Subject: Transfer manipulator for our press lines

Hello,

We run small sheet-metal presses that stand side by side, and people still carry the parts from one press to the next. We want a floor-standing five-axis transfer manipulator for this job. Across our plants we would take about 80 a year. Our own fitters keep them running, so two of them must be able to change any failed drive within one shift, with the machine left on its anchors.

It must carry 10 kg, tool included, with a reach of 1,300 mm, and set down 6 parts a minute within 0.3 mm, keeping the part square to the line. Press centres are up to 1,600 mm apart. The part's centre lies 850 mm beyond the machine's front edge. Our dies need the tool plate anywhere from 950 to 1,350 mm above the floor. Between open dies, the last 350 mm before the tool has 220 mm of height, measured up from the tool plate's underside.

On the floor there is 1,100 mm along the line and 1,600 mm of depth. Higher up the machine may be 3,000 mm long, arm apart, and 3,000 mm high. Our crane limits it to 1,200 kg.

Our suction frames fit ISO 9409-1-100-6-M8: six M8 on a 100 mm circle, 63 mm centring, 8 mm pin. Supply is 400 V three-phase, 8 kW installed. The stop must be category 1 of EN 60204-1 and also obey the press interlock. The load must not sink if power fails or a transmission part breaks. The air carries oil mist and dust.

We take it that you have the usual machine builder's works, with cutting, forming, welding, machining and assembly, and outside suppliers for castings, forgings, mouldings, extrusions, gears, heat treatment, coatings, electronics and drives.

Regards,
Press shop engineering

## Design

## What the press line asks

The arm has to be long, flat and quick. The worst load is 10 kg at 1,300 mm with the carriage at one end of its travel. Short of a fault, the worst force along the line comes from braking: a stop from 1.5 m/s in 80 mm is 14 m/s², and the carriage, slide, arm and part weigh about 167 kg, so 2.3 kN. That acts about 1.8 m above the floor and gives 4.1 kN m. The machine's own weight resists with at most 8.8 kN × 0.48 m = 4.2 kN m, and with less when the carriage stands at one end, so it has to be anchored.

## One foot, a long beam and a folding arm

| Choice | Taken | Rejected, and why |
|---|---|---|
| Support | one pedestal under the beam's middle | posts at both ends need some 2.5 m of floor; 1.1 m is there |
| Arm | two links swinging level | a straight ram drawn back 1,000 mm hits the column, 455 mm behind the shoulder axis |
| Links | 800 + 500 mm | 650 + 650 folds the wrist onto the shoulder axis, where the cable conduit hangs |
| Lift | slide on the carriage, 90 kg moving | a 400 mm stroke at the tool does not fit into 220 mm |
| Travel | rack and pinion | a 25 mm screw 2.4 m long whirls near 600 rpm; 1.5 m/s at 20 mm lead needs 4,500 |

With level links the bearings carry the weight, and the rotary motors only accelerate it. Folded, the tool centre comes back to 300 mm from the shoulder, just inside the front edge.

## A beam that must not twist

The beam is a 250 × 100 × 8 mm tube. At the end of travel the shoulder stands 670 mm outside the beam's 760 mm wide back pad. Sag there is only 1,640 N × 670³ / (3 × 210,000 × 40.5×10⁶) = 0.02 mm. Twist matters more: about 650 N m over 670 mm turns the tube 0.00023 rad, or 0.4 mm at the tool. It repeats, so teaching each press position takes it out. The same tube slit open would be some 200 times softer.

Two size 30 rails, 200 mm apart, and the rack sit on one milled face.

## What each axis needs and gets

Rotary axes take 0.4 s to full speed. Part, disc and wrist drive together weigh 13 kg.

- **Travel:** needs 2.3 kN. A 2 kW motor, 10:1 gearbox and 30 mm pinion radius give 2.0 kN rated and 4.0 kN peak. At 1.5 m/s the motor turns 4,775 rpm, against 5,000 allowed. Its torque is rated at 3,000 rpm, and it must also brake its own rotor, so the force left at full speed is to be tested.
- **Lift:** holds 90 × 9.81 = 0.88 kN. A 1 kW motor on a 25 × 10 ball screw gives 1.7 kN rated and 5.1 kN peak, and 0.5 m/s at 3,000 rpm.
- **Shoulder:** the 13 kg ask 13 × 1.3 × (1.3 × 7.5 + 0.5 × 12.4) = 270 N m and the links about 75. The 105:1 cycloidal reducer and 1.5 kW motor give 400 rated and 1,000 peak. The reducer's bearings carry the arm's static moment of about 270 N m.
- **Elbow:** 13 × 0.5 × (1.3 × 7.5 + 0.5 × 12.4) = 104 N m, about 115 with the link. The drive gives 51 rated and 127 peak. This is the tightest axis.
- **Wrist:** a 10 kg sheet 600 mm square has 0.6 kg m² and needs 0.6 × 8.4 = 5 N m. It gets 31 rated and 70 peak.

## Keeping the load up

The lift motor has a spring-applied brake, but a toothed belt lies between it and the screw. A second brake therefore sits on the screw itself. It holds 3 N m, and the load asks 883 × 0.010 / 2π = 1.4 N m.

## Cables through a turning elbow

The elbow motor stands 58 mm inboard and drives a hollow reducer through 41:52 gears, which leaves the axis free for a tube of 20 mm bore. Cables there are torsion grade with 0.55 m of free length, so 180° to each side is about 330° a metre. The large motors have separate 8 mm power and 5 mm encoder cables: at 7.5 diameters an 8 mm cable just suits the travel chain's 60 mm radius. The vacuum hose follows the same route, but hangs in a loop of its own between slide and inner link.

## Pieces and how they are made

| Pieces | Material | Process and what it asks |
|---|---|---|
| Base, column, saddle, beam, slide | S235 | laser-cut plate and sawn tube, welded, stress-relieved, then milled; over 3 mm of stock on the mating faces of base, column, saddle and beam |
| Carriage plate, deck, risers, bearing and nut blocks | S235, blackened | milled; no paint on fitted faces |
| Inner and outer link | A356-T6 | sand cast, 7 mm walls, 1.5° draft, cored inside; seats milled |
| Elbow gears | C45 | turned and hobbed, teeth hardened |
| Guards, housing, door, brackets | S235 sheet | laser and brake, powder-coated |
| Shoulder adapter, cable tube | 6061-T6 | turned, anodised |
| Cable hood, valve cover | PA12 | printed; 80 a year does not carry a mould |
| Tool disc | S235, zinc-plated | laser, turned, milled |

At 160 links a year a sand pattern pays and a die does not. A hollow casting gives a curved arm with cables inside. The arch of the inner link lets the valve cover pass under it when the elbow folds.

Motors, reducers, rails, rack, screw, brakes, chains, pump and all controls but a small interface board are bought, so the fitters can hold standard spares.

## Stopping

The stop button or the press interlock makes the drives brake at once. After 0.5 s a safety relay cuts torque, opens the contactors and lets the lift brakes close. Only the reset button closes it again.

## Assembly and repair

Column, saddle and beam, which already carries its rails and rack, are bolted up on pins. Then follow carriage, lift drive and slide, then the arm, built on a bench. Four ears on the saddle take shackles. To change the shoulder drive, the arm comes off, and then the slide's foot, held by six M8 screws, brings reducer and motor out downward. The other motors are reached from outside or under a sheet housing.

## Check against the brief

- **Payload 10 kg, reach 1,300 mm:** met on peak torque. The elbow's heating is not shown to pass: 115 N m through both ramps of four moves is 115 × √(3.2 / 10) = 65 N m root mean square over the cycle, against 51 N m rated. The figure for the real moves must be worked out before release; above 51 it calls for slower ramps or a larger elbow drive. The heating and the arm's sag, about 1 mm by estimate, are also to be tested.
- **850 mm beyond the front edge:** met, 965 mm.
- **Press centres 1,600 mm:** met, 1,840 mm between limit switches, of which the new travel buffers may take 240 mm at most, both ends together.
- **Tool height 950 to 1,350 mm:** met, 916 to 1,365 mm. This counts 10 mm of grout, on which feet and middle pads are levelled on site; without it the top would be 1,355 mm. At 1,350 mm only 15 mm are left to lift a part clear of the die. The press shop has yet to be asked if that is enough; if not, the lift needs a longer stroke.
- **220 mm gap:** met, 188 mm over the last 350 mm. With the part 850 mm out, the higher elbow stays 353 mm before the tool, so there is hardly any margin in length.
- **Part kept square:** met while the shoulder and elbow angles add up to −32° or more, which covers reaching in and drawing back with the elbow bent to one side. Bent to the other side, the arm cannot fold with the part square.
- **6 parts a minute:** four arm moves of 0.9 s, two travels of 1.4 s and four lifts of 0.3 s make 7.6 s of the 10 s. To be tested.
- **0.3 mm:** to be tested. Travel gearbox play alone is 0.03 mm. At the shoulder one arc minute would be 0.38 mm at full reach, so the play of the arm's reducers must be had from their makers and added up first.
- **Floor 1,100 × 1,600 mm:** met, 960 × 1,355 mm at the feet, and 1,425 mm deep with the saddle's overhang.
- **Length and height 3,000 mm:** met, 2,640 mm, and 2,587 mm with the slide up, grout included.
- **1,200 kg:** 900 kg estimated; 15 % more would still pass. To be weighed.
- **Tool plate:** met. The disc is 12.5 mm thick, which gives the M8 threads 12.5 mm and the centring 8 mm of depth. A 6 mm disc would halve the threads and have room for a recess only 1.5 mm deep, in which longer spigots do not seat. At 125 mm across the disc weighs 1 kg; at 170 mm it would weigh 2 kg, at the very end of the arm.
- **400 V, 8 kW:** met where there is a neutral; motors, pump and controls take about 6 kW. The supply must bring a neutral, since the small drives and the pump run on 230 V; whether the plants have one is still to be asked. If not, a transformer for 230 V must be added.
- **Category 1 stop and interlock:** met in the circuit; stopping times to be tested.
- **No sinking load:** both brakes hold on power loss, and the screw's brake on a broken belt once the drive notices it. The drop until they close is to be tested. Missed for a failed ball nut: a catch nut on the nut block, running unloaded on the same screw, must then take the slide. The length it needs on the screw is to be worked out.
- **Drive change in a shift:** to be tested.
- **Oil mist and dust:** gaskets, seals and inlet filter are fitted; to be tested.

Weak spots I do not accept: the travel pads and shoulder stops are last stops, not buffers for full speed. Buffers that stop full speed with the motor still pushing must replace them. At the shoulder their stroke must come off the swing of 80° to each side, of which drawing back straight takes only arcsin (500 / 800) = 39°. Elbow and wrist are limited by the controller alone. They need fixed stops, as an overrun can tear the vacuum hose and drop the part; the elbow may lose a few degrees. For all of these the blow, the stroke and the room are to be worked out.

One more stays open: the beam's rail face is two butt-welded plates milled in two settings, so the step at the joint must be measured on every beam. The largest step that rails and rack bear must be set from their makers' data.

I have yet to put these changes and the catch nut into the model that follows. All of them hold up its release.

design.py (build123d, millimetres) builds the pieces and their assembly, and ends with product, the parts list, where each made piece names the folder of its shop programs. Its other words: bodies: what moves as one, the first standing still; joins: how the copies of a body hold; joints: a tree, each at 0 in the pose drawn; stops: copies that meet at the end of a range; loops: pins that close a linkage; couples: gears, screws, belts and cables; cables: drawn only; order: each copy with the way it comes from, and how far; show: about six seconds of the product at work; stands: false if it is held, hung or bolted down; mounted: what a wall, door or bench holds; yearly: how many are made in a year; spec: the ratings, loads, sizes and flows of such a product; drives: what moves each axis; tools: tool points with their payload; unit: two parts of one bought reducer or screw. Part 1 of 6:

FILE: design.py
"""Pedestal truss joint manipulator: travel, lift, shoulder, elbow and wrist."""
import cmath
import functools
import itertools
import math
from collections import namedtuple

from build123d import *


# ---- Stock plate, and plate with its mating faces machined
T1, T2, T3, T5, T6, T8, T10, T13, T16, T19, T25 = 1.52, 1.9, 3.04, 4.76, 6.35, 7.94, 9.53, 12.7, 15.88, 19.05, 25.4
G12, G18 = 12.5, 18.8  # loose plates
G15, G22 = 15.7, 22  # plates of the weldments: over 3 mm come off after welding
LEAD_IN = 0.5
KEY_DEPTH = 0.46  # of a key's width, in the hub
PITCH = {3: 0.5, 4: 0.7, 5: 0.8, 6: 1, 8: 1.25, 10: 1.5, 12: 1.75, 16: 2}  # ISO 261 coarse
CLEAR = {3: 3.4, 4: 4.5, 5: 5.5, 6: 6.6, 8: 9, 10: 11, 12: 13.5, 16: 17.5}  # ISO 273 medium
CAP_HEAD = {3: (5.5, 2.5), 4: (7, 3), 5: (8.5, 4), 6: (10, 5), 8: (13, 6), 10: (16, 8), 12: (18, 10), 16: (24, 14)}  # ISO 4762: head, key
BUTTON_HEAD = {3: (5.7, 1.65, 2), 4: (7.6, 2.2, 2.5), 5: (9.5, 2.75, 3), 6: (10.5, 3.3, 4)}  # ISO 7380: head, height, key
NUT = {5: (8, 4.7), 6: (10, 5.2)}  # ISO 4032: across the flats, height
SUNK_HEAD = {4: (8.96, 2.5)}  # ISO 10642: head, key
DOWEL_SEAT = {5: 4.99, 6: 5.99, 8: 7.98, 10: 9.98}  # undersize reamers, for the piece that keeps an ISO 2338 m6 pin
DOWEL_PLAY = 0.03  # oversize reamers, for the piece that is set onto the pins; the second pin of a pair is a diamond pin
PIN_SLOT_RUN, PIN_SLOT_DEPTH = 2, {5: 3.2, 6: 4.5, 8: 8.5}  # beside a pilot, the pin that clocks a flange stands captive in a blind radial slot
WASHER = {6: (6.4, 12, 1.6), 10: (10.5, 20, 2)}  # ISO 7089: bore, across, thick
COUNTERBORE = {3: (6.5, 3.5), 4: (8, 4.5), 5: (10, 5.5), 6: (11, 6.5), 8: (15, 9)}  # DIN 974: across, deep


def ring(circle, count, first=0.0):
    """Points on a bolt circle."""
    return [(circle / 2 * math.cos(a), circle / 2 * math.sin(a)) for a in (math.radians(first + 360 * k / count) for k in range(count))]


def grid(xs, ys):
    return [(x, y) for x in xs for y in ys]


def about(centre, *offsets):
    """Both sides of a centre."""
    return sorted(centre + side * offset for offset in offsets for side in (-1, 1))


def row(count, pitch, centre=0.0):
    return [centre + (k - (count - 1) / 2) * pitch for k in range(count)]


def shifted(points, x, y):
    return [(x + u, y + v) for u, v in points]


# ---- Axes
TRAVEL_RANGE, LIFT_STROKE = (-970, 1050), 450  # the travel runs from one buffer's touch to the other's
LIFT_OVERRUN = 7  # from each end of the stroke, past the limit switch, to the buffer
LIFT_RANGE = (-LIFT_OVERRUN, LIFT_STROKE + LIFT_OVERRUN)
SHOULDER_SWING, ELBOW_SWING, WRIST_SWING = 80, 180, 150  # to each side of straight ahead
SHOULDER_POSE, ELBOW_POSE, WRIST_POSE = 18, 10, 90
INNER_L, OUTER_L = 800, 500

# ---- Base
BASE_W, DECK_D, PEDESTAL_D, DECK_H, PLINTH_H = 810, 790, 500, 146, 560
BASE_INNER_W = BASE_W - 2 * T10
FOOT_W, FRONT_FOOT_L, FRONT_FOOT_OUT, REAR_FOOT_L, REAR_FOOT_OUT, PAD_L, PAD_Y = 100, 240, 75, 190, 65, 110, -30
ANCHOR_HOLE, FOOT_HOLE_EDGE, FOOT_HOLE_PITCH = 22, 30, 46  # M20 anchor beside an M16 levelling thread
DECK_HOLE = (125, -330)
RIB_X, RIB_H = 135, 100
SHELF_W, PUMP_Z, PUMP_FEET = 320, 140, grid(about(0, 75), about(0, 50))
HATCH_W, HATCH_H, HATCH_Z, HATCH_LAP = 400, 290, 280, 25
HATCH_SCREWS = grid(row(3, HATCH_W / 2 + HATCH_LAP / 2), about(0, HATCH_H / 2 + HATCH_LAP / 2))
PUMP_FAN_AT = (-285, 470)  # a second fan draws the pump's heat out of the plinth; air comes in by the hatch's slots and under the walls

# ---- Column; heights from the plinth
COLUMN_W, COLUMN_H = 660, 980
WALL_H = COLUMN_H - 2 * G15
COLUMN_WAY = (540, 380)
FLOOR_LAP, FLOOR_WAY, FLOOR_WAYS = 10, 10.5, [(-40, -99), (0, 0), (-200, 100)]  # a floor parts the controls from the pump; ways for its lead, its hose and its fan's wires
COLUMN_BOLTS = grid(about(0, 372), about(0, 55, 110, 165))
COLUMN_DOWELS = [(-298, 0), (298, 0)]
GUSSET_Y, GUSSET_FOOT, GUSSET_TOP, GUSSET_H = row(3, 218, PEDESTAL_D / 2), 70, 26, 108
FAN_Y, FAN_Z, FAN_W, FAN_T, FAN_HOLES = 372, 652, 92, 25, grid(about(0, 41.25), about(0, 41.25))  # 92 mm fan
PORT_W, PORT_H, PORT_Z = 200, 112, 131
PORT_SCREWS = grid(about(0, PORT_W / 2 - 9), about(0, PORT_H / 2 - 9))
PORT_SOCKETS, PORT_GLAND = [(-60, 22), (-60, -20), (-20, -20), (20, -20)], (60, -20)
SUPPLY_GLAND, GLANDS = 32, {25: (28, 30), 32: (36, 35)}  # EN 62444 thread: across the flats, cap nut
SUPPLY_LEAD, INTERLOCK_LEAD = (13, (2.5, 3)), (6, (-5, -5.5))  # across, and place in the gland's insert
DOOR_W, DOOR_H, DOOR_Z, DOOR_LAP = 500, 780, 535, 20  # the opening
DOOR_GAP, GASKET_T, GASKET_W = 2, 3, 14  # the latch squeezes the foam by a third
DOOR_OUT = DOOR_GAP + T3
HINGE_X, HINGE_OUT, HINGE_Z, HINGE_H = -278, 10, about(0, 280), 60
HINGE_WALL_SCREWS, HINGE_DOOR_SCREWS = grid([-22], about(0, 18)), grid([52], about(0, 18))
LATCH_X, LATCH_PLAY, CAM_W, CAM_RAMP = 225, 0.1, 20, (5, 1.8)  # the ramps draw the door onto its gasket
WALL_EARTH, DOOR_EARTH = (-305, 400), (-200, -135)
SWITCH_X, STOP_Z, RESET_Z, ISOLATOR_Z = 297, 850, 770, 330
SWITCH_HOLE, SWITCH_SPOT, SWITCH_SUNK, SWITCH_NECK = 22.5, 48, 3, 15  # spot faces thin the wall, as 22 mm devices of IEC 60947-5-1 clamp 1 to 6 mm
TOP_WAY = (300, 200)

# ---- Control panel, as seen through the door
PANEL_W, PANEL_H, PANEL_Z, BOSS_L = 480, 710, 560, 30
PANEL_Y = T8 + BOSS_L + T5
PANEL_BOLTS = grid(about(0, PANEL_W / 2 - 16), about(0, PANEL_H / 2 - 16))
DRIVE_V, DRIVE_H, DRIVE_EARS, EAR_T = 220, 170, 93, 4
BIG_DRIVES, SMALL_DRIVES, RESISTOR_U = [-170, -85, 0], [70, 125], 185
DIN_L, DIN_U, DIN_V, DIN_SCREW = 360, -50, [20, -150], 170  # EN 60715 rail, 35 x 7.5
FILTER_AT = (170, -180)
BOARD_W, BOARD_H, BOARD_T, BOARD_AT, BOARD_UP = 100, 70, 1.6, (165, 20), 8
BOARD_HOLES = grid(about(0, BOARD_W / 2 - 5), about(0, BOARD_H / 2 - 5))
BOARD_TERMINALS = {"supply": (-30, 26), "contact": (0, 26), "brake": (30, 26), "signals": (-30, -26), "report": (-10, -26), "sensor": (10, -26), "valve": (30, -26)}
EARTH_AT, EARTH_WASHER_T, LUG_T, LUG_L = (0, -300), 0.7, 1, 24

# ---- Saddle; heights from the column's top
SADDLE_FRONT, SADDLE_BACK, SADDLE_H, SADDLE_TAIL_H, SADDLE_SLOPE, CHEEK_X = 25, 635, 340, 85, 29, 296
SADDLE_KNEE = SADDLE_BACK - (SADDLE_H - SADDLE_TAIL_H) / math.tan(math.radians(SADDLE_SLOPE))
SADDLE_BOLT_X, SADDLE_BOLT_Y = 312, row(5, 140, 325)  # the heads clear the cheeks' fillets, and the threads the column's walls
SADDLE_BOLTS = grid(about(0, SADDLE_BOLT_X), SADDLE_BOLT_Y[:-1])
SADDLE_SPARES = grid(about(0, SADDLE_BOLT_X), SADDLE_BOLT_Y[-1:])  # behind the column; screws close them
# Four ears for 2 t shackles stand round the centre of mass: two on the face, two on the cheeks
EAR_HOLE, EAR_W, EAR_UP, FACE_EAR_X, CHEEK_EAR_Y = 22, 60, 28, 345, 130
SADDLE_DOWELS = [(-240, 250), (240, 250)]
ROOF_DROP, ROOF_WAY, ROOF_WAY_AT = 8, (90, 44), (40, 50)
SEAT_TUBE, SEAT_Z, SEAT_NOSE = (150, 60, 6), 66, -165
SEAT_TOP = SEAT_Z + T19
SEAT_BOLT_Y, SEAT_BOLT_X = -147, row(8, 85)
PLUG_W, PLUG_H, PLUG_Y = 32, 38, -42
BACK_W, BACK_H = 760, 210
BACK_BOLTS, BACK_PIN = grid(about(0, 350), row(4, 54)), (350, 0)  # the seat sets the beam's height, and one diamond pin its place along x

# ---- Beam; heights from its middle
BEAM_L, BEAM_H, BEAM_D, BEAM_WALL, BEAM_R, FACE_Y = 2500, 250, 100, 8, 16, -215
TUBE_L, TUBE_Y = BEAM_L - 20, FACE_Y + G15 + BEAM_D / 2
# The face is welded to the tube along both edges, and then milled flat. It is two plates, butt-welded, each as long as the mill travels
FACE_JOINT, FACE_BAND = -30, (-78, 26)  # the band lies between the lower rail's seat and the rack's
BEAM_UP = SEAT_Z + 2 * G15 + BEAM_H / 2
SADDLE_FACE_Y = TUBE_Y + BEAM_D / 2 + G15
SOLE_W = 56
STUB, STUB_L = (100, 160, 6), 130
END_PLATE_Y, END_PLATE_Z, END_EAR = (-225, -88), (-150, 195), (45, 170)
TRAY_W, TRAY_H, TRAY_Y = 84, 33, -153
TRAY_L, TRAY_POST_X, TRAY_POST = 1314, -1325, 50
TRAY_JOINT = BEAM_L / 2 - TRAY_L  # two like lengths, end to end
BUFFER, BUFFER_PAD = (20, 76, 38), (12, 76, 36)  # a steel block, and the polyurethane pad on its inner side
BUFFER_SCREWS, BUFFER_SCREW_SUNK = grid([0], row(3, 25)), 14

# ---- Profile rails: sizes 30 and 25 of ISO 12090
Guide = namedtuple("Guide", "width height pitch screw block_w block_l block_h holes_across holes_along")
X_GUIDE, Z_GUIDE = Guide(28, 26, 80, 8, 60, 98, 45, 40, 40), Guide(23, 22, 60, 6, 48, 84, 40, 35, 35)
X_RAIL_Z, X_RAIL_HOLES, X_BLOCK_X = about(0, 100), row(31, X_GUIDE.pitch), [-172, 58]
RAIL_PINS = grid(row(7, 400), [X_RAIL_Z[1] - X_GUIDE.width / 2 - 3])  # the master rail's reference edge
FACE_SPARES = grid([-945, 695, 850], [10]) + grid([-620, 470], [-42])  # open M6 threads between the rails, for further dogs

RACK_MODULE, RACK_TEETH, PINION_TEETH, RACK_W, RACK_START = 2, 336, 30, 24, -1190
RACK_L, PINION_R = RACK_TEETH * math.pi * RACK_MODULE, RACK_MODULE * PINION_TEETH / 2
RACK_X = RACK_START + RACK_L / 2
RACK_HOLE_UP = PINION_R + 14
RACK_HOLES, RACK_PINS = row(20, RACK_L / 20), [28 - RACK_L / 2]  # one pin, at the uncut end, sets the rack's place along the beam

# ---- Servo motors
Servo = namedtuple("Servo", "flange pilot circle screw plate body brake cap shaft shaft_l key plug")
TRAVEL_SERVO = Servo(130, 110, 145, 8, 12, 160, 0, 30, 22, 50, 6, 40)  # 2 kW
LIFT_SERVO = Servo(80, 70, 90, 6, 8, 125, 45, 25, 19, 35, 6, 14)  # 1 kW with brake
SHOULDER_SERVO = Servo(110, 95, 130, 8, 12, 130, 0, 25, 19, 40, 6, 14)  # 1.5 kW
ARM_SERVO = Servo(60, 50, 70, 5, 7, 70, 0, 20, 14, 30, 5, 10)  # 400 W
PILOT_L = 3

# ---- Carriage; heights from the beam's middle
CARRIAGE_Y = FACE_Y - X_GUIDE.block_h
CARRIAGE_FRONT = CARRIAGE_Y - G18
CARRIAGE_LEFT, CARRIAGE_RIGHT, CARRIAGE_HEAD, CARRIAGE_NECK, CARRIAGE_TAIL = -245, 165, -220, -108, 32
CARRIAGE_TOP, WING_TOP, WING_BOTTOM, CARRIAGE_BOTTOM, TAIL_BOTTOM = 255, 150, -160, -228, -470
BELT_NOTCH = (-90, 2, 34)  # from, to, deep
X_BLOCK_SCREWS = [p for x in X_BLOCK_X for z in X_RAIL_Z for p in grid(about(x, X_GUIDE.holes_along / 2), about(z, X_GUIDE.holes_across / 2))]
PINION_X, PINION_WAY = X_BLOCK_X[0], 72
MESH_PLATE, MESH_SCREWS, MESH_SLOT = (130, 184), grid(about(0, 48), about(0, 73)), 4
GEARBOX_W, GEARBOX_PILOT, GEARBOX_SCREWS, GEARBOX_L = 115, 110, ring(130, 4, 45), 104
GEARBOX_SHAFT, GEARBOX_KEY, GEARBOX_COLLAR, TRAVEL_PINION_HUB, TRAVEL_GRUB_Z = (32, 70), 10, (45, 15), 52, -36  # the teeth run on the shaft
TRAVEL_RATIO, GEARBOX_GRUB_Z = 10, GEARBOX_L - 24
PINION_GUARD_X, PINION_GUARD, RACK_NOTCH = -118, (20, 138, 37), (24, 56, 17)  # foot, width, height; notch: from, to, what is left
PINION_GUARD_SCREWS = grid([-12], about(0, 45))
# A striker behind each end of the carriage plate meets the buffer's pad, and shuts the gap between carriage and beam
STRIKER, STRIKER_SCREWS = (22, *PINION_GUARD[1:]), grid([0], row(3, 30, -20))
STRIKER_X = (CARRIAGE_LEFT + STRIKER[0] / 2, CARRIAGE_RIGHT - STRIKER[0] / 2)
BUFFER_X = TRAVEL_RANGE[1] + CARRIAGE_RIGHT + BUFFER_PAD[0] + BUFFER[0] / 2
WICK_TEETH, WICK_W, WICK_BORE, WICK_OUT = 18, 20, 10, 17  # a felt pinion runs under the travel pinion, which carries its oil along the whole rack
WICK_R = RACK_MODULE * WICK_TEETH / 2
WICK_AT = (PINION_X, -PINION_R - WICK_R)
OIL_OUT, OIL_WAY = 13, 8.5  # the oil line runs behind the carriage plate, and through a grommet in the pinion's guard
# A dog is a screw's head, which the drive latches; the switch's thread sets the gap. The lift's trip 4 mm before the buffer.
X_SWITCH_AT, Z_SWITCH_AT, SWITCH_GAP, X_DOG, Z_DOG = (132, -64), (88, 185), 1, 6, 4
DOG_LEAD = 90  # the travel's dogs trip so far before the pad: from full speed the drive halts the carriage in 80 mm
X_DOGS = [(X_SWITCH_AT[0] + end - math.copysign(DOG_LEAD, end), X_SWITCH_AT[1]) for end in TRAVEL_RANGE]
Z_RAIL_X, Z_BLOCK_Z, RISER_T, RISER_L, RISER_Z = about(0, 69), about(0, 115), 25, 320, 8
RISER_LIP, RAIL_FLOAT = (4, 3), 0.5  # the blocks lie against the risers' lips; one rail lies against its shoulder, and the other is tightened as the slide is run
RISER_SCREWS, RISER_PINS = grid([0], row(3, 50)), grid([0], about(0, 25))
Z_BLOCK_SCREWS = [p for z in Z_BLOCK_Z for p in grid(about(0, Z_GUIDE.holes_across / 2), about(z, Z_GUIDE.holes_along / 2))]

# ---- Lift drive: ball screw 25 x 10 in a BK20 support
SCREW_D, SCREW_LEAD, SCREW_OUT = 25, 10, 34
SCREW_END, SCREW_KEY, SCREW_KEY_SEAT = 17, 5, 3  # the drive end for a BK20, which its M20 x 1 lock nut passes over; key to DIN 6885
SCREW_Y = CARRIAGE_FRONT - SCREW_OUT
SUPPORT, SUPPORT_Z, SUPPORT_SCREWS = (88, 60, 35), 163, grid(about(0, 35), about(17.5, 9.5))
TAIL_BLOCK, TAIL_BLOCK_Z, TAIL_SCREWS, TAIL_WAY = (2 * CARRIAGE_TAIL, 56, 42), -468, grid(about(0, 24), [18, 34]), 29
TAIL_BEARING, TAIL_SEAT, TAIL_FLOAT = (17, 35, 10), 35.02, 1  # 6003 on a k5 journal; its outer ring slides in an H7 seat as the screw grows
BRAKE_D, BRAKE_L, BRAKE_SHAFT, BRAKE_KEY, BRAKE_SCREWS = 56, 38, 12, 4, ring(46, 4, 45)  # holds the screw itself, belt or no belt
LIFT_BUFFER = (29, 40, 20)  # bore, across, high: the slide at full speed squeezes it by 7 mm, half the way to the nut's screw heads
NUT_D, NUT_L, NUT_FLANGE, NUT_Z = 40, 73, (62, 48, 12), -387  # DIN 69051 flanged nut
NUT_SCREWS = [p for first in (-45, 0, 45) for p in ring(51, 2, first)]
NUT_BLOCK, NUT_BLOCK_SCREWS = (70, 55, 58), grid(about(0, 26), [28, 47])
PULLEY_TEETH, BELT_PITCH, BELT_W, BELT_TEETH, BELT_Z = 24, 5, 15, 80, 238  # HTD 5M
PULLEY_D, BELT_SPAN = PULLEY_TEETH * BELT_PITCH / math.pi, (BELT_TEETH - PULLEY_TEETH) * BELT_PITCH / 2
BELT_ANGLE = 45  # the motor stands behind the screw and to its left
LIFT_MOTOR_AT = (-BELT_SPAN * math.sin(math.radians(BELT_ANGLE)), SCREW_Y + BELT_SPAN * math.cos(math.radians(BELT_ANGLE)))
DECK_X, DECK_FRONT, DECK_NOSE, DECK_BACK = (-276, 110), CARRIAGE_FRONT - 9, -292, -156  # the carriage's top deck
DECK_ARM, DECK_CORNER = (-236, -114), (48, 34)  # an arm reaches over the tray for the travel chain; the front left corner is cut off
DECK_SLOT = 3  # the deck slides back with the lift motor to tension the belt
DECK_TOP = CARRIAGE_TOP + G12
DECK_SCREWS = grid([-170, -115, 55, 92], [CARRIAGE_Y - G18 / 2])
SENSOR_BOX, SENSOR_BOX_AT, SENSOR_BOX_SCREWS = (90, 30, 20), (40, -222), grid(about(0, 36), [0])
GUARD_REACH, GUARD_RELIEF = 25, 6  # the two guards of the lift belt
BELT_GUARD_X, BELT_GUARD_W, BELT_GUARD_H, BELT_GUARD_LIP = -62, 132, 36, 20
PULLEY_GUARD_X, PULLEY_GUARD_W, PULLEY_GUARD_H, PULLEY_GUARD_TAB = -10, 84, 54, 22
BELT_GUARD_SCREWS, PULLEY_GUARD_SCREWS = grid(about(0, BELT_GUARD_W / 2 + 12), [-30, 8]), grid(about(0, 15), [SCREW_OUT + 12])
OILER_AT, OILER_SCREWS = (-222, -236), grid(about(0, 32), [0])

# ---- Carriage housing: it straddles the deck round the lift motor, and its front reaches across the lift chain and down to the risers
HOUSING_W, HOUSING_TOP, HOUSING_CHAMFER, APRON_Z, HOUSING_BEND = 90, 466, 36, (175, 424), 2
HOUSING_X = about(LIFT_MOTOR_AT[0], HOUSING_W / 2)
HOUSING_FRONT_SCREWS, HOUSING_BACK_SCREWS = (grid(about(LIFT_MOTOR_AT[0], half), [CARRIAGE_TOP + G12 / 2]) for half in (30, 20))  # into the deck's edges
HOUSING_WAY, HOUSING_WAY_Z = (66, 44), 315  # for the motor's cables
VENT_SLOT, VENT_PITCH, SIDE_VENTS_AT = (60, 5), 12, grid([-230], [315, 405])  # air comes in low and leaves high

# ---- Cable chains
Chain = namedtuple("Chain", "width height radius pitch links camber")  # camber: degrees at the last hinges
X_CHAIN, Z_CHAIN = Chain(72, 30, 60, 42, 31, (5, 0, 8)), Chain(66, 25, 105, 36, 16, (4, 7))
CHAIN_BEND = {"travel": 41, "lift": 33.2}  # what a hinge allows
CHAIN_TAB, CHAIN_TAB_T, CHAIN_PIN, CHAIN_PLAY, CHAIN_SCREWS = 26, 4, 12, 0.2, about(0, 22)
X_CHAIN_FIXED, X_CHAIN_MOVING = -215, -275
Z_CHAIN_X, Z_LOOP_Y, Z_CHAIN_FIXED, Z_CHAIN_MOVING = -183, -383, 421, 180
POST_W, POST_D, POST_H, POST_FOOT, POST_Y, POST_WAY, POST_WAY_Z = 84, 40, 172, 34, -252, (52, 50), 46
BRACKET_BEND = 5
POST_SCREWS = grid(about(0, 20), [22])
ARM_Z, ARM_H, ARM_FOOT_H, ARM_LIP, ARM_FOOT_D = 128, 205, 66, 28, 58
ARM_SCREWS = grid([44], about(ARM_FOOT_H / 2, 18))
BLACK_LEAD, ORANGE_LEAD, GREY_LEAD, BLUE_LEAD, EARTH_LEAD = "black rubber", "#d9741c plastic", "grey plastic", "#24479b plastic", "#7fae2a plastic"
# name: diameter, finish, lane in the travel chain, level in both chains, lane in the lift chain. No line bends under 7.5 diameters there.
LINES = {"travel": (8, BLACK_LEAD, -25, -3.5, None), "shoulder": (8, ORANGE_LEAD, -15.5, -3.5, -11), "lift": (8, BLACK_LEAD, 24.5, -3.5, None),
         "travel encoder": (5, BLACK_LEAD, -25, 4.5, None), "shoulder encoder": (5, BLACK_LEAD, -15.5, 4.5, -11), "lift encoder": (5, BLACK_LEAD, 24.5, 4.5, None),
         "elbow": (7, BLACK_LEAD, -6.5, 0, -2), "wrist": (7, BLACK_LEAD, 1.5, 0, 5.5),
         "valve": (5, BLACK_LEAD, 8.5, 3, 12), "switches": (5, BLACK_LEAD, 8.5, -3, None), "vacuum": (6, BLACK_LEAD, 15.5, 0, 18)}

# ---- Slide; from the shoulder axis and the slide's foot
SHOULDER_Y, SLIDE_Z = -455, 1142
SLIDE_INNER_W, SLIDE_H, SLIDE_FRONT, SLIDE_HOOD_H, SLIDE_HOOD_D, SLIDE_BEND = 180, 825, -95, 978, 30, 6
SLIDE_W = SLIDE_INNER_W + 2 * T5
RAIL_SEAT_Y = CARRIAGE_FRONT - RISER_T - Z_GUIDE.block_h - SHOULDER_Y
SLIDE_BACK_T, RAIL_STEP, SLIDE_FOOT_T = 17, 1.5, G18
WALL_FOOT = SLIDE_FOOT_T + 0.5
SLIDE_REAR = RAIL_SEAT_Y - SLIDE_BACK_T
Z_RAIL_L, Z_RAIL_Z = 780, 403
Z_RAIL_HOLES = row(13, Z_GUIDE.pitch)
WINDOW_W, WINDOW_H, WINDOW_Z, WINDOW_R = 150, 236, 186, 12
SLIDE_WAY, SLIDE_WAY_AT = 50, (-33, 716)
LID_SCREWS = grid(about(0, 35), [SLIDE_REAR + SLIDE_BACK_T / 2])
CONDUIT_AT, CONDUIT_D, CONDUIT_SAG = (-58, 81), 21, 168
# The foot is machined by itself and screwed up to the back's edge and two corner lugs; the shoulder drive comes out below with it
LUG_LEG, LUG_HOLE, BACK_EDGE_Y = 56, 17, SLIDE_REAR + SLIDE_BACK_T / 2
FOOT_FRONT_SCREWS = grid(about(0, SLIDE_INNER_W / 2 - LUG_HOLE), [SLIDE_FRONT + T5 + LUG_HOLE])
FOOT_REAR_SCREWS, FOOT_PINS = grid(row(4, 27), [BACK_EDGE_Y]), grid(about(0, 76), [BACK_EDGE_Y])
# The inner link's flanks meet two padded blocks under the foot, 3 degrees past the shoulder's swing; each has two screws in line with the blow
STOP_BLOCK, STOP_BLOCK_X, STOP_BLOCK_HOLES, STOP_PAD_T = (18, 44, 30), 85, grid([0], [11, 31]), 4
STOP_SLANT, STOP_FLANK = 90 - (SHOULDER_SWING + 3), 66
STOP_BLOCK_Y = (STOP_FLANK + STOP_PAD_T) / math.cos(math.radians(STOP_SLANT)) - STOP_BLOCK_X * math.tan(math.radians(STOP_SLANT))
STOP_SCREWS = [p for x in about(0, STOP_BLOCK_X) for p in shifted(STOP_BLOCK_HOLES, x, STOP_BLOCK_Y)]

# ---- Shoulder: cycloidal reducer of size 42
SHOULDER_RATIO, RV_D, RV_PILOT, RV_FLANGE_T, RV_L, RV_OUT_D, RV_SPIGOT = 105, 159, 124, 22, 66, 104, 48
RV_SCREWS, ADAPTER_SCREWS, RV_OUT_SCREWS, RV_PIN = ring(143, 12, 15), ring(143, 4), ring(72, 8, 22.5), (36, 0)
ADAPTER_H, SHOULDER_GAP, ADAPTER_SEAL, MOTOR_SEAL, SEAL_GROOVE = 48, 4, (128, 2), (100, 2), (2.7, 1.5)
ADAPTER_ROOM = RV_L - SHOULDER_GAP - SLIDE_FOOT_T - RV_FLANGE_T + 2
FILL_PORT = Rot(0, 0, 22.5) * Pos(0, -RV_D / 2, 37) * Rot(90, 0, 0)  # grease goes in here, through the window, and out by a plug in the output's centre

# ---- Inner link; from the shoulder axis and the hub's top. Rows: along, half width, underside, top
LINK_WALL, LINK_EDGE, CORE_EDGE, DRAFT = 7, 6, 3, 1.5
INNER_ROWS = [(40, 66, -56, -2), (140, 65, -54, -1), (240, 63, -47, 5), (340, 61, -41, 10), (440, 60, -39, 12),
              (540, 59, -40, 11), (640, 58, -46, 6), (740, 58, -52, 0), (840, 58, -54, -1)]
HUB_R, HUB_H, HUB_TOP_T, HUB_FLOOR_T, HUB_WAY = 82, 58, 14, 9, 94
HUB_COVER_D, HUB_COVER_SCREWS = 128, ring(112, 4, 45)
DRUM_R, DRUM_TOP, DRUM_BOTTOM, DRUM_WALL, DRUM_TOP_T, DRUM_SEAT, DRUM_DECK = 75, 2, -86, 7, 8, -38, -27
HOOD_X, HOOD_W, HOOD_TOP, HOOD_WAY, HOOD_WAY_X = (535, 672), 70, 36, (56, 28), 630
HOOD_SEAT, HOOD_SCREWS = 7, grid([590], about(0, 24))
HOSE_PORT_AT, HOSE_PORT_Y = (112, -26), -68
HOSE_D, HOSE_STUD, HOSE_SOCKET, HOSE_ELBOW_UP, HOSE_ELBOW_OUT = 6, (14, 15), 13, 16, 22  # bulkhead elbow with a push-in socket at each end
INNER_TOOLING, OUTER_TOOLING = grid([200, 500], about(0, 40)), grid([115, 436], about(0, 37))  # clamping holes, which drain the links

# ---- Elbow: spur stage, hobbed and induction-hardened, and hollow strain-wave unit of size 25
ELBOW_RATIO, GEAR_MODULE, ELBOW_PINION_TEETH, ELBOW_GEAR_TEETH, GEAR_W, GEAR_Z, BACKLASH = 50, 1.25, 41, 52, 12, -21, 0.08
ELBOW_MOTOR_X = INNER_L - GEAR_MODULE * (ELBOW_PINION_TEETH + ELBOW_GEAR_TEETH) / 2
PINION_HUB, PINION_SET_Z = (28, 25), 16
# A wall parts the gear case from the cable way. The case is packed with grease through one plug and vents by the other; motor plate and reducer seat on liquid gasket.
GEAR_CASE_D, DRUM_PLUGS = 66, grid([INNER_L + 25], about(0, 40))
DRUM_EDGE, MOTOR_BOSS, MOTOR_SPOT, TIP_SPOT = 10, 110, 130, 110
MOTOR_PLATE, MOTOR_PLATE_SPIGOT, MOTOR_PLATE_SCREWS = (68, 92, 8), 58, grid(about(0, 14), about(0, 39))
ELBOW_Z, SW_D, SW_PILOT, SW_OUT_D, SW_OUT_H, SW_SPIGOT = -88, 110, 90, 88, 14, 44
SW_SCREWS, SW_OUT_SCREWS, SW_PIN = ring(100, 8, 22.5), ring(70, 8, 22.5), (35, 0)
HOLLOW_OD, HOLLOW_ID, GEAR_RECESS, GEAR_SCREWS = 44, 27, 3, ring(35.5, 4, 45)
TUBE_OD, TUBE_ID, TUBE_COLLAR, TUBE_PRESS = 25, 20, (32, 3), 0.04
TUBE_SEAL = (24, 32, 4)  # a lip seal in the reducer's output runs on the cable tube, and keeps the grease out of the outer link
TUBE_NOSE = 1.5  # the tube's end is tapered over this length, and leads the lip on
CABLE_TUBE_L = DRUM_TOP - ELBOW_Z + TUBE_SEAL[2] + 1

# ---- Outer link; from the elbow axis and the hub's top
OUTER_ROWS = [(20, 60, -42, -2), (80, 58, -54, -2), (140, 55, -55, -5), (200, 53, -56, -10), (260, 51, -65, -18),
              (320, 50, -75, -27), (380, 49, -85, -37), (440, 48, -92, -45), (500, 47, -93, -49)]
HEEL_Z, HEEL_SLOPE, HEEL_WAY, HEEL_TOP_T = -39, 15, 86, 10  # the hub's slanted underside
HEEL_COVER_D, HEEL_COVER_SCREWS = 116, ring(103, 4, 45)
TIP_R, TIP_TOP, TIP_BOTTOM, TIP_POCKET, TIP_FLOOR = 52, -47, -95, 84, -70
VALVE_X, VALVE_Z, VALVE_SLOPE, VALVE_PAD = 335, -27, 9, (156, 56)
OUTER_WAYS = [(222, 26), (432, 20)]  # cable way and hose way: along, across
HOSE_GROMMET = (-91, 7)  # underside and height
COUPLER, COUPLER_OUT = (10, 30), 8  # the grommet holds the push-in coupler for the gripper's hose
COVER_L, COVER_W, COVER_GAP, COVER_H, COVER_WALL = 170, 64, 15, 68, 2.5
COVER_SCREWS, VALVE_SCREWS, SENSOR_SCREWS = grid(about(0, 66), [0]), grid(about(-18, 28), [-12]), grid(about(36, 12), [-12])
VALVE_ENDS, VALVE_SOCKET = (-52, 19, 53), 10  # inlet, the sealed face between valve and switch, outlet

# ---- Wrist: strain-wave unit of size 17; tool disc
WRIST_RATIO, WRIST_D, WRIST_CASE_H, WRIST_OUT_D, WRIST_L, WRIST_SPIGOT = 100, 79, 27, 60, 37, 20
WRIST_SCREWS, WRIST_OUT_SCREWS, WRIST_PIN = ring(71, 8, 22.5), ring(44, 6, 30), (22, 0)
DISC_D, DISC_T = 125, G12
DISC_RECESS, TOOL_HOLES, TOOL_PIN = (63, 8), ring(100, 6, 30), (50, 0)  # threads, 8 H7 pin hole and 63 H7 centring of ISO 9409-1-100-6-M8; the wrist's spigot ends within the floor that is left
DISC_SCREW_SUNK = 0.2

# ---- Frames of the sub-assemblies
BEAM_Z = PLINTH_H + COLUMN_H + BEAM_UP
SLIDE_UP = BEAM_Z - SLIDE_Z
WORLD = Location()
COLUMN = Pos(0, 0, PLINTH_H)
PANEL = COLUMN * Location(Plane((0, PANEL_Y, PANEL_Z), (-1, 0, 0), (0, 1, 0)))
SADDLE = Pos(0, 0, PLINTH_H + COLUMN_H)
BEAM = Pos(0, 0, BEAM_Z)
SLIDE = Pos(0, SHOULDER_Y, SLIDE_Z)
INNER = SLIDE * Pos(0, 0, -SHOULDER_GAP) * Rot(0, 0, SHOULDER_POSE - 90)
ELBOW = INNER * Pos(INNER_L, 0, ELBOW_Z)
OUTER = ELBOW * Rot(0, 0, ELBOW_POSE)
WRIST = OUTER * Pos(OUTER_L, 0, TIP_BOTTOM)
HEEL = Pos(0, 0, HEEL_Z) * Rot(0, HEEL_SLOPE, 0)
VALVE = Pos(VALVE_X, 0, VALVE_Z) * Rot(0, VALVE_SLOPE, 0)
Z_DOGS = [(Z_SWITCH_AT[0] - 3, SLIDE_UP + Z_SWITCH_AT[1] - end) for end in LIFT_RANGE]

UP, DOWN = (Align.CENTER, Align.CENTER, Align.MIN), (Align.CENTER, Align.CENTER, Align.MAX)
FLIP = Rot(0, 180, 0)


def front(y):
    """A plate that stands across y and looks to the front."""
    return Pos(0, y, 0) * Rot(90, 0, 0)


def rear(y):
    return Location(Plane((0, y, 0), (-1, 0, 0), (0, 1, 0)))


def right(x):
    """A plate that stands across x and looks to the right."""
    return Location(Plane.YZ.offset(x))


def left(x):
    return Location(Plane((x, 0, 0), (0, -1, 0), (-1, 0, 0)))


def level(z):
    return Pos(0, 0, z)


def under(z):
    """Looks down; x is kept and y turned round."""
    return Pos(0, 0, z) * Rot(180, 0, 0)


def on(face, points):
    return [face * Pos(*p) for p in points]


# ---- Features that many pieces share
def holes(face, points, d, depth):
    with Locations(*on(face, points)):
        Cylinder(d / 2, depth, align=DOWN, mode=Mode.SUBTRACT)


def blind_threads(face, points, size, depth):
    holes(face, points, size, depth)
    holes(face, points, round(size - PITCH[size] + 0.001, 1), depth + 3 * PITCH[size])


def counterbores(face, points, size, depth):
    holes(face, points, CLEAR[size], depth)
    holes(face, points, *COUNTERBORE[size])


def seats(face, points, d, depth):
    """Fitting bores with their lead-in."""
    holes(face, points, d, depth)
    with Locations(*on(face, points)):
        Cone(d / 2, d / 2 + LEAD_IN, LEAD_IN, align=DOWN, mode=Mode.SUBTRACT)


def pin_slot(face, point, pin):
    """Close across, free along x."""
    with BuildSketch(face * Pos(*point)) as slot:
        SlotCenterToCenter(PIN_SLOT_RUN, pin + DOWEL_PLAY)
    extrude(slot.sketch, -PIN_SLOT_DEPTH[pin], mode=Mode.SUBTRACT)


def block(x, y, z, mode=Mode.ADD):
    """A box between two values on each axis."""
    with Locations((sum(x) / 2, sum(y) / 2, sum(z) / 2)):
        Box(abs(x[1] - x[0]), abs(y[1] - y[0]), abs(z[1] - z[0]), mode=mode)


def rounds(d, z0, z1, at=(0, 0), mode=Mode.ADD):
    with Locations((*at, min(z0, z1))):
        Cylinder(d / 2, abs(z1 - z0), align=UP, mode=mode)


def keyway(shaft, key, z0, z1):
    """Bore and keyway to DIN 6885."""
    rounds(shaft, z0, z1, mode=Mode.SUBTRACT)
    block((0, shaft / 2 + KEY_DEPTH * key), about(0, key / 2), (z0, z1), Mode.SUBTRACT)


def outline(points, radii=None):
    """A polygon; radii rounds the corners that it numbers."""
    with BuildSketch() as shape:
        Polygon(*points, align=None)
        for corner, radius in (radii or {}).items():
            fillet(shape.vertices().sort_by_distance((*points[corner], 0))[0], radius)
    return shape.sketch


def folded(points, t, radius):
    """The section of bent sheet along its middle line."""
    with BuildSketch() as section:
        with BuildLine():
            FilletPolyline(*points, radius=radius + t / 2)
        trace(line_width=t)
    return section.sketch


def turned(points):
    """A section of radii and heights, revolved about z."""
    revolve(Plane.XZ * outline(points), Axis.Z)


def involute(module, teeth, backlash):
    """Spur teeth of 20 degrees; one tooth lies on x."""
    pitch, angle = module * teeth / 2, math.radians(20)
    base, tip, root = pitch * math.cos(angle), pitch + module, pitch - 1.25 * module
    roll = lambda a: math.tan(a) - a
    half = lambda r: (math.pi * module / 2 - backlash) / (2 * pitch) + roll(angle) - roll(math.acos(min(base / r, 1)))
    start = max(base, root)
    with BuildSketch() as wheel:
        with BuildLine():
            for k in range(teeth):
                spot = lambda r, side, n=k: (r * math.cos(2 * math.pi * n / teeth + side * half(r)), r * math.sin(2 * math.pi * n / teeth + side * half(r)))
                for side in (-1, 1):
                    ThreePointArc(*(spot(r, side) for r in (start, pitch, tip)))
                    if start > root:
                        Line(spot(root, side), spot(start, side))
                Line(spot(tip, -1), spot(tip, 1))
                Line(spot(root, 1), spot(root, -1, k + 1))
        make_face()
    return wheel.sketch


def flat(length, width, t, corner=0):
    with BuildPart() as part:
        with BuildSketch():
            RectangleRounded(length, width, corner) if corner else Rectangle(length, width)
        extrude(amount=t)
    return part.part


def box_tube(width, height, wall, length):
    """EN 10219 hollow section along x."""
    with BuildPart() as part:
        with BuildSketch(Plane.YZ):
            RectangleRounded(width, height, 2 * wall)
            RectangleRounded(width - 2 * wall, height - 2 * wall, wall, mode=Mode.SUBTRACT)
        extrude(amount=length / 2, both=True)
    return part.part


# ======== Base
def make_base_side():
    with BuildPart() as part:
        extrude(outline([(-DECK_D, T16), (PEDESTAL_D, T16), (PEDESTAL_D, PLINTH_H - G22), (0, PLINTH_H - G22), (0, DECK_H), (-DECK_D, DECK_H)]), T10)
    return part.part


def make_deck_plate():
    with BuildPart() as part:
        block(about(0, BASE_INNER_W / 2), (-DECK_D, 0), (0, T13))
        holes(level(T13), [DECK_HOLE], 16, T13)
    return part.part


def make_deck_front():
    return flat(BASE_INNER_W, DECK_H - T13 - T16, T10)


def make_deck_rib():
    return flat(DECK_D - T10, RIB_H, T10)


def make_plinth_front():
    with BuildPart() as part:
        block(about(0, BASE_INNER_W / 2), (T16, PLINTH_H - G22), (0, T10))
    return part.part


def make_plinth_back():
    with BuildPart() as part:
        block(about(0, BASE_INNER_W / 2), (T16, PLINTH_H - G22), (0, T10))
        with BuildSketch(), Locations((0, HATCH_Z)):
            RectangleRounded(HATCH_W, HATCH_H, 20)
        extrude(amount=T10, mode=Mode.SUBTRACT)
        holes(level(T10), shifted(HATCH_SCREWS, 0, HATCH_Z), 6, T10)
        holes(level(T10), [PUMP_FAN_AT], FAN_W - 4, T10)
        holes(level(T10), shifted(FAN_HOLES, *PUMP_FAN_AT), 4, T10)
    return part.part


def make_plinth_top():
    with BuildPart() as part:
        with BuildSketch():
            Rectangle(BASE_W, PEDESTAL_D)
            RectangleRounded(*COLUMN_WAY, 30, mode=Mode.SUBTRACT)
        extrude(amount=G22)
        holes(level(G22), COLUMN_BOLTS, 16, G22)
        seats(level(G22), COLUMN_DOWELS, DOWEL_SEAT[10], G22)
    return part.part


def foot(length):
    with BuildPart() as part:
        with BuildSketch():
            RectangleRounded(length, FOOT_W, 6)
        extrude(amount=T16)
        holes(level(T16), [(length / 2 - FOOT_HOLE_EDGE, FOOT_HOLE_PITCH / 2)], ANCHOR_HOLE, T16)
        holes(level(T16), [(length / 2 - FOOT_HOLE_EDGE, -FOOT_HOLE_PITCH / 2)], 16, T16)
    return part.part


def make_front_foot():
    return foot(FRONT_FOOT_L)


def make_rear_foot():
    return foot(REAR_FOOT_L)


def make_middle_pad():
    return flat(FOOT_W, PAD_L, T16, 6)


def make_pump_shelf():
    with BuildPart() as part:
        Box(SHELF_W, PEDESTAL_D - 2 * T10, T10, align=UP)
        holes(level(T10), PUMP_FEET, 6, T10)
    return part.part


def make_plinth_hatch():
    with BuildPart() as part:
        with BuildSketch():
            RectangleRounded(HATCH_W + 2 * HATCH_LAP, HATCH_H + 2 * HATCH_LAP, 8)
            with GridLocations(110, 22, 3, 7):
                SlotOverall(90, 6, mode=Mode.SUBTRACT)
        extrude(amount=T3)
        holes(level(T3), HATCH_SCREWS, CLEAR[6], T3)
    return part.part


# ======== Column
def make_column_flange():
    with BuildPart() as part:
        with BuildSketch():
            Rectangle(BASE_W, PEDESTAL_D)
            RectangleRounded(*COLUMN_WAY, 30, mode=Mode.SUBTRACT)
        extrude(amount=G15)
        holes(level(G15), COLUMN_BOLTS, CLEAR[16], G15)
        seats(under(0), COLUMN_DOWELS, 10 + DOWEL_PLAY, G15)
    return part.part


def make_column_floor():
    with BuildPart() as part:
        add(flat(COLUMN_WAY[0] + 2 * FLOOR_LAP, COLUMN_WAY[1] + 2 * FLOOR_LAP, T3, 30))
        holes(level(T3), FLOOR_WAYS, FLOOR_WAY, T3)
    return part.part


def make_column_front():
    with BuildPart() as part:
        block(about(0, COLUMN_W / 2), (G15, G15 + WALL_H), (0, T8))
        with BuildSketch(), Locations((0, PORT_Z)):
            RectangleRounded(PORT_W - 36, PORT_H - 30, 10)
        extrude(amount=T8, mode=Mode.SUBTRACT)
        holes(level(T8), shifted(PORT_SCREWS, 0, PORT_Z), 5, T8)
    return part.part


def make_column_side():
    with BuildPart() as part:
        block((T8, PEDESTAL_D - T8), (G15, G15 + WALL_H), (0, T8))
        holes(level(T8), [(FAN_Y, FAN_Z)], FAN_W - 4, T8)
        holes(level(T8), shifted(FAN_HOLES, FAN_Y, FAN_Z), 4, T8)
    return part.part


def make_column_back():
    with BuildPart() as part:
        block(about(0, COLUMN_W / 2), (G15, G15 + WALL_H), (0, T8))
        with BuildSketch(), Locations((0, DOOR_Z)):
            RectangleRounded(DOOR_W, DOOR_H, 12)
        extrude(amount=T8, mode=Mode.SUBTRACT)
        holes(level(T8), grid([SWITCH_X], (STOP_Z, RESET_Z, ISOLATOR_Z)), SWITCH_HOLE, T8)  # IEC 60947-5-1, 22 mm
        holes(level(SWITCH_SUNK), grid([SWITCH_X], (STOP_Z, RESET_Z, ISOLATOR_Z)), SWITCH_SPOT, SWITCH_SUNK)
        holes(level(T8), [p for z in HINGE_Z for p in shifted(HINGE_WALL_SCREWS, HINGE_X, DOOR_Z + z)], 5, T8)
        holes(level(T8), [WALL_EARTH], CLEAR[6], T8)
    return part.part


def make_column_top():
    with BuildPart() as part:
        with BuildSketch(), Locations((0, PEDESTAL_D / 2)):
            Rectangle(COLUMN_W, PEDESTAL_D)
            RectangleRounded(*TOP_WAY, 30, mode=Mode.SUBTRACT)
        extrude(amount=G15)
        holes(level(G15), SADDLE_BOLTS, 10, G15)
        seats(level(G15), SADDLE_DOWELS, DOWEL_SEAT[10], G15)
    return part.part


def make_gusset():
    with BuildPart() as part:
        extrude(outline([(0, 0), (GUSSET_FOOT, 0), (GUSSET_FOOT, 10), (GUSSET_TOP, GUSSET_H), (0, GUSSET_H)], {3: 14}), T16)
    return part.part


def make_panel_boss():
    with BuildPart() as part:
        turned([(0, 0), (10, 0), (10, BOSS_L - 1), (9, BOSS_L), (0, BOSS_L)])
        blind_threads(level(BOSS_L), [(0, 0)], 8, 14)
    return part.part


def panel_threads():
    """The M4 screws of drives, resistor, filter and top-hat rails."""
    ears = grid([*BIG_DRIVES, *SMALL_DRIVES, RESISTOR_U], about(DRIVE_V, DRIVE_EARS)) + grid(FILTER_AT[:1], about(FILTER_AT[1], DRIVE_EARS))
    return ears, grid(about(DIN_U, DIN_SCREW), DIN_V)


def make_control_panel():
    ears, rails = panel_threads()
    with BuildPart() as part:
        with BuildSketch():
            RectangleRounded(PANEL_W, PANEL_H, 10)
        extrude(amount=T5)
        holes(level(T5), PANEL_BOLTS, CLEAR[8], T5)
        holes(level(T5), ears + rails, 4, T5)
        holes(level(T5), shifted(BOARD_HOLES, *BOARD_AT), 3, T5)
        holes(level(T5), [EARTH_AT], CLEAR[6], T5)
    return part.part


def make_interface_board():  # switches the brakes and the vacuum valve, and passes on the part sensor
    with BuildPart() as part:
        Box(BOARD_W, BOARD_H, BOARD_T, align=UP)
        holes(level(BOARD_T), BOARD_HOLES, 3.2, BOARD_T)
    return part.part


def make_door():
    with BuildPart() as part:
        with BuildSketch():
            RectangleRounded(DOOR_W + 2 * DOOR_LAP, DOOR_H + 2 * DOOR_LAP, 10)
        extrude(amount=T3)
        holes(level(T3), [(LATCH_X, 0)], 19.5, T3)
        holes(level(T3), [p for z in HINGE_Z for p in shifted(HINGE_DOOR_SCREWS, HINGE_X, z)], CLEAR[5], T3)
        holes(level(T3), [DOOR_EARTH], CLEAR[6], T3)
    return part.part


def make_latch_cam():
    edge, (run, drop) = CAM_W / 2, CAM_RAMP
    with BuildPart() as part:
        with BuildSketch():
            with Locations((15, 0)):
                SlotOverall(50, CAM_W)
            Rectangle(7.2, 7.2, mode=Mode.SUBTRACT)
        extrude(amount=T3)
        for side in (-1, 1):
            extrude(Plane.YZ * outline([(side * edge, T3 - drop), (side * edge, T3), (side * (edge - run), T3)]), 50, both=True, mode=Mode.SUBTRACT)
    return part.part


def make_connector_plate():
    with BuildPart() as part:
        with BuildSketch():
            RectangleRounded(PORT_W, PORT_H, 6)
        extrude(amount=T5)
        holes(level(T5), PORT_SCREWS, CLEAR[5], T5)
        holes(level(T5), PORT_SOCKETS, 20, T5)  # M20 x 1.5
        holes(level(T5), [PORT_GLAND], SUPPLY_GLAND, T5)  # M32 x 1.5
    return part.part


# ======== Saddle
def make_saddle_base():
    with BuildPart() as part:
        block(about(0, COLUMN_W / 2), (SADDLE_FRONT, SADDLE_BACK), (0, G15))
        with BuildSketch(), Locations((0, PEDESTAL_D / 2)):
            RectangleRounded(*TOP_WAY, 30)
        extrude(amount=G15, mode=Mode.SUBTRACT)
        holes(level(G15), SADDLE_BOLTS, CLEAR[10], G15)
        holes(level(G15), SADDLE_SPARES, 10, G15)
        seats(under(0), [(x, -y) for x, y in SADDLE_DOWELS], 10 + DOWEL_PLAY, G15)
    return part.part


def lifting_ear(along, edge, t):
    with BuildSketch() as ear:
        with Locations((along, edge)):
            SlotCenterToCenter(2 * EAR_UP, EAR_W, rotation=90)
        with Locations((along, edge + EAR_UP)):
            Circle(EAR_HOLE / 2, mode=Mode.SUBTRACT)
    extrude(ear.sketch, t, dir=(0, 0, 1))


def make_saddle_cheek():
    nose = SADDLE_FACE_Y + G15
    with BuildPart() as part:
        extrude(outline([(SADDLE_FRONT, G15), (SADDLE_BACK, G15), (SADDLE_BACK, SADDLE_TAIL_H), (SADDLE_KNEE, SADDLE_H), (nose, SADDLE_H), (nose, SEAT_TOP), (SADDLE_FRONT, SEAT_TOP)]), T10)
        lifting_ear(CHEEK_EAR_Y, SADDLE_H, T10)
    return part.part


def make_saddle_roof():
    top, tail = SADDLE_H - ROOF_DROP - T3 / 2, SADDLE_BACK - ROOF_DROP - T3 / 2
    eaves = top - (tail - SADDLE_KNEE) * math.tan(math.radians(SADDLE_SLOPE))
    with BuildPart() as part:
        extrude(Plane.YZ * folded([(SADDLE_FACE_Y + G15, top), (SADDLE_KNEE, top), (tail, eaves), (tail, G15)], T3, 4), CHEEK_X - T10, both=True)
        with BuildSketch(Plane.XY.offset(top)), Locations(ROOF_WAY_AT):
            SlotOverall(*ROOF_WAY)
        extrude(amount=T3, both=True, mode=Mode.SUBTRACT)
    return part.part


def make_saddle_face():
    with BuildPart() as part:
        block(about(0, BACK_W / 2), (SEAT_TOP - BEAM_UP, SADDLE_H - BEAM_UP), (0, G15))
        for x in about(0, FACE_EAR_X):
            lifting_ear(x, SADDLE_H - BEAM_UP, G15)
        holes(level(G15), BACK_BOLTS, CLEAR[12], G15)
        seats(level(G15), [BACK_PIN], 10 + DOWEL_PLAY, G15)
    return part.part


def make_seat_tube():
    return box_tube(*SEAT_TUBE, COLUMN_W - 2 * T5)

def make_seat_cap():
    with BuildPart() as part:
        with BuildSketch():
            RectangleRounded(*SEAT_TUBE[:2], 4)
            with Locations((PLUG_Y, 0)):
                RectangleRounded(PLUG_W, PLUG_H, 3, mode=Mode.SUBTRACT)
        extrude(amount=T5)
    return part.part


def make_seat_plate():
    with BuildPart() as part:
        block(about(0, COLUMN_W / 2), (SEAT_NOSE, SADDLE_FRONT), (0, T19))
        block(about(0, COLUMN_W / 2), (SEAT_NOSE, SADDLE_FACE_Y), (G15, T19), Mode.SUBTRACT)  # the seat, milled in front of the saddle's face
        holes(level(G15), grid(SEAT_BOLT_X, [SEAT_BOLT_Y]), CLEAR[10], G15)
    return part.part


# ======== Beam
def x_chain_feet():
    return grid([X_CHAIN_FIXED + CHAIN_TAB / 2], [TRAY_Y + y for y in CHAIN_SCREWS])


def tray_holes(side):
    """Of the tray's left length (-1): the chain's anchor and the post. Of the right one (1), which is turned round: three screws."""
    return [(TRAY_JOINT + side * (TRAY_JOINT - x), y) for x, y in x_chain_feet() + [(TRAY_POST_X, TRAY_Y)]]


def make_beam_tube():
    with BuildPart() as part:
        add(box_tube(BEAM_D, BEAM_H, BEAM_WALL, TUBE_L))
        holes(Pos(0, -TUBE_Y, BEAM_H / 2), tray_holes(1) + x_chain_feet(), 5, BEAM_WALL)
    return part.part


def face_plate(x0, x1):
    face = level(G15)
    with BuildPart() as part:
        block((x0, x1), about(0, BEAM_H / 2), (0, G15))
        holes(face, grid(X_RAIL_HOLES, X_RAIL_Z), X_GUIDE.screw, G15)
        holes(face, grid([RACK_X + x for x in RACK_HOLES], [RACK_HOLE_UP]), 6, G15)
        seats(face, RAIL_PINS + grid([RACK_X + x for x in RACK_PINS], [RACK_HOLE_UP]), DOWEL_SEAT[6], G15)
        holes(face, X_DOGS + FACE_SPARES, X_DOG, G15)
        holes(face, [p for x in about(0, BUFFER_X) for p in shifted(BUFFER_SCREWS, x, 0)], 8, G15)
    return part.part


def make_beam_face():
    return face_plate(-BEAM_L / 2, FACE_JOINT)


def make_right_beam_face():
    return face_plate(FACE_JOINT, BEAM_L / 2)


def make_beam_back_pad():
    with BuildPart() as part:
        Box(BACK_W, BACK_H, G15, align=UP)
        holes(level(G15), BACK_BOLTS, 12, G15)
        seats(level(G15), [(-BACK_PIN[0], BACK_PIN[1])], DOWEL_SEAT[10], G15)
    return part.part


def make_beam_sole():
    with BuildPart() as part:
        Box(COLUMN_W, SOLE_W, G15, align=UP)
        holes(level(G15), grid(SEAT_BOLT_X, [0]), 10, G15)
    return part.part


def make_beam_cap():
    with BuildPart() as part:
        with BuildSketch():
            RectangleRounded(BEAM_D, BEAM_H, BEAM_R)
            Circle(6, mode=Mode.SUBTRACT)  # vent
        extrude(amount=T10)
    return part.part


def make_beam_stub():
    with BuildPart() as part:
        add(box_tube(*STUB, STUB_L))
        holes(level(STUB[1] / 2), [(TRAY_POST_X + TUBE_L / 2 + T10 + STUB_L / 2, TRAY_Y - TUBE_Y)], 5, STUB[2])
    return part.part


def make_end_plate():
    (y0, y1), (z0, z1), (ear, ear_h) = END_PLATE_Y, END_PLATE_Z, END_EAR
    with BuildPart() as part:
        extrude(outline([(y0, z0), (y1, z0), (y1, -ear_h / 2), (y1 + ear, -ear_h / 2), (y1 + ear, ear_h / 2), (y1, ear_h / 2), (y1, z1), (y0, z1)], dict.fromkeys(range(8), 4)), T10)
    return part.part


def make_chain_tray():
    edge = (TRAY_W - T2) / 2
    with BuildPart() as part:
        extrude(Plane.YZ * folded([(-edge, TRAY_H), (-edge, T2 / 2), (edge, T2 / 2), (edge, TRAY_H)], T2, 2), TRAY_L, dir=(1, 0, 0))
        holes(Pos(-TRAY_JOINT, -TRAY_Y, T2), tray_holes(1), CLEAR[5], T2)
    return part.part


def make_tray_post():
    height = (BEAM_H - STUB[1]) / 2
    with BuildPart() as part:
        Cylinder(TRAY_POST / 2, height, align=UP)
        holes(level(height), [(0, 0)], CLEAR[5], height)
    return part.part


def make_buffer_block():
    with BuildPart() as part:
        Box(*BUFFER, align=UP)
        holes(level(BUFFER[2]), BUFFER_SCREWS, CLEAR[8], BUFFER[2])
        holes(level(BUFFER[2]), BUFFER_SCREWS, COUNTERBORE[8][0], BUFFER_SCREW_SUNK)
    return part.part


# ======== Carriage
def striker_screws():
    return [p for x in STRIKER_X for p in shifted(STRIKER_SCREWS, x, 0)]
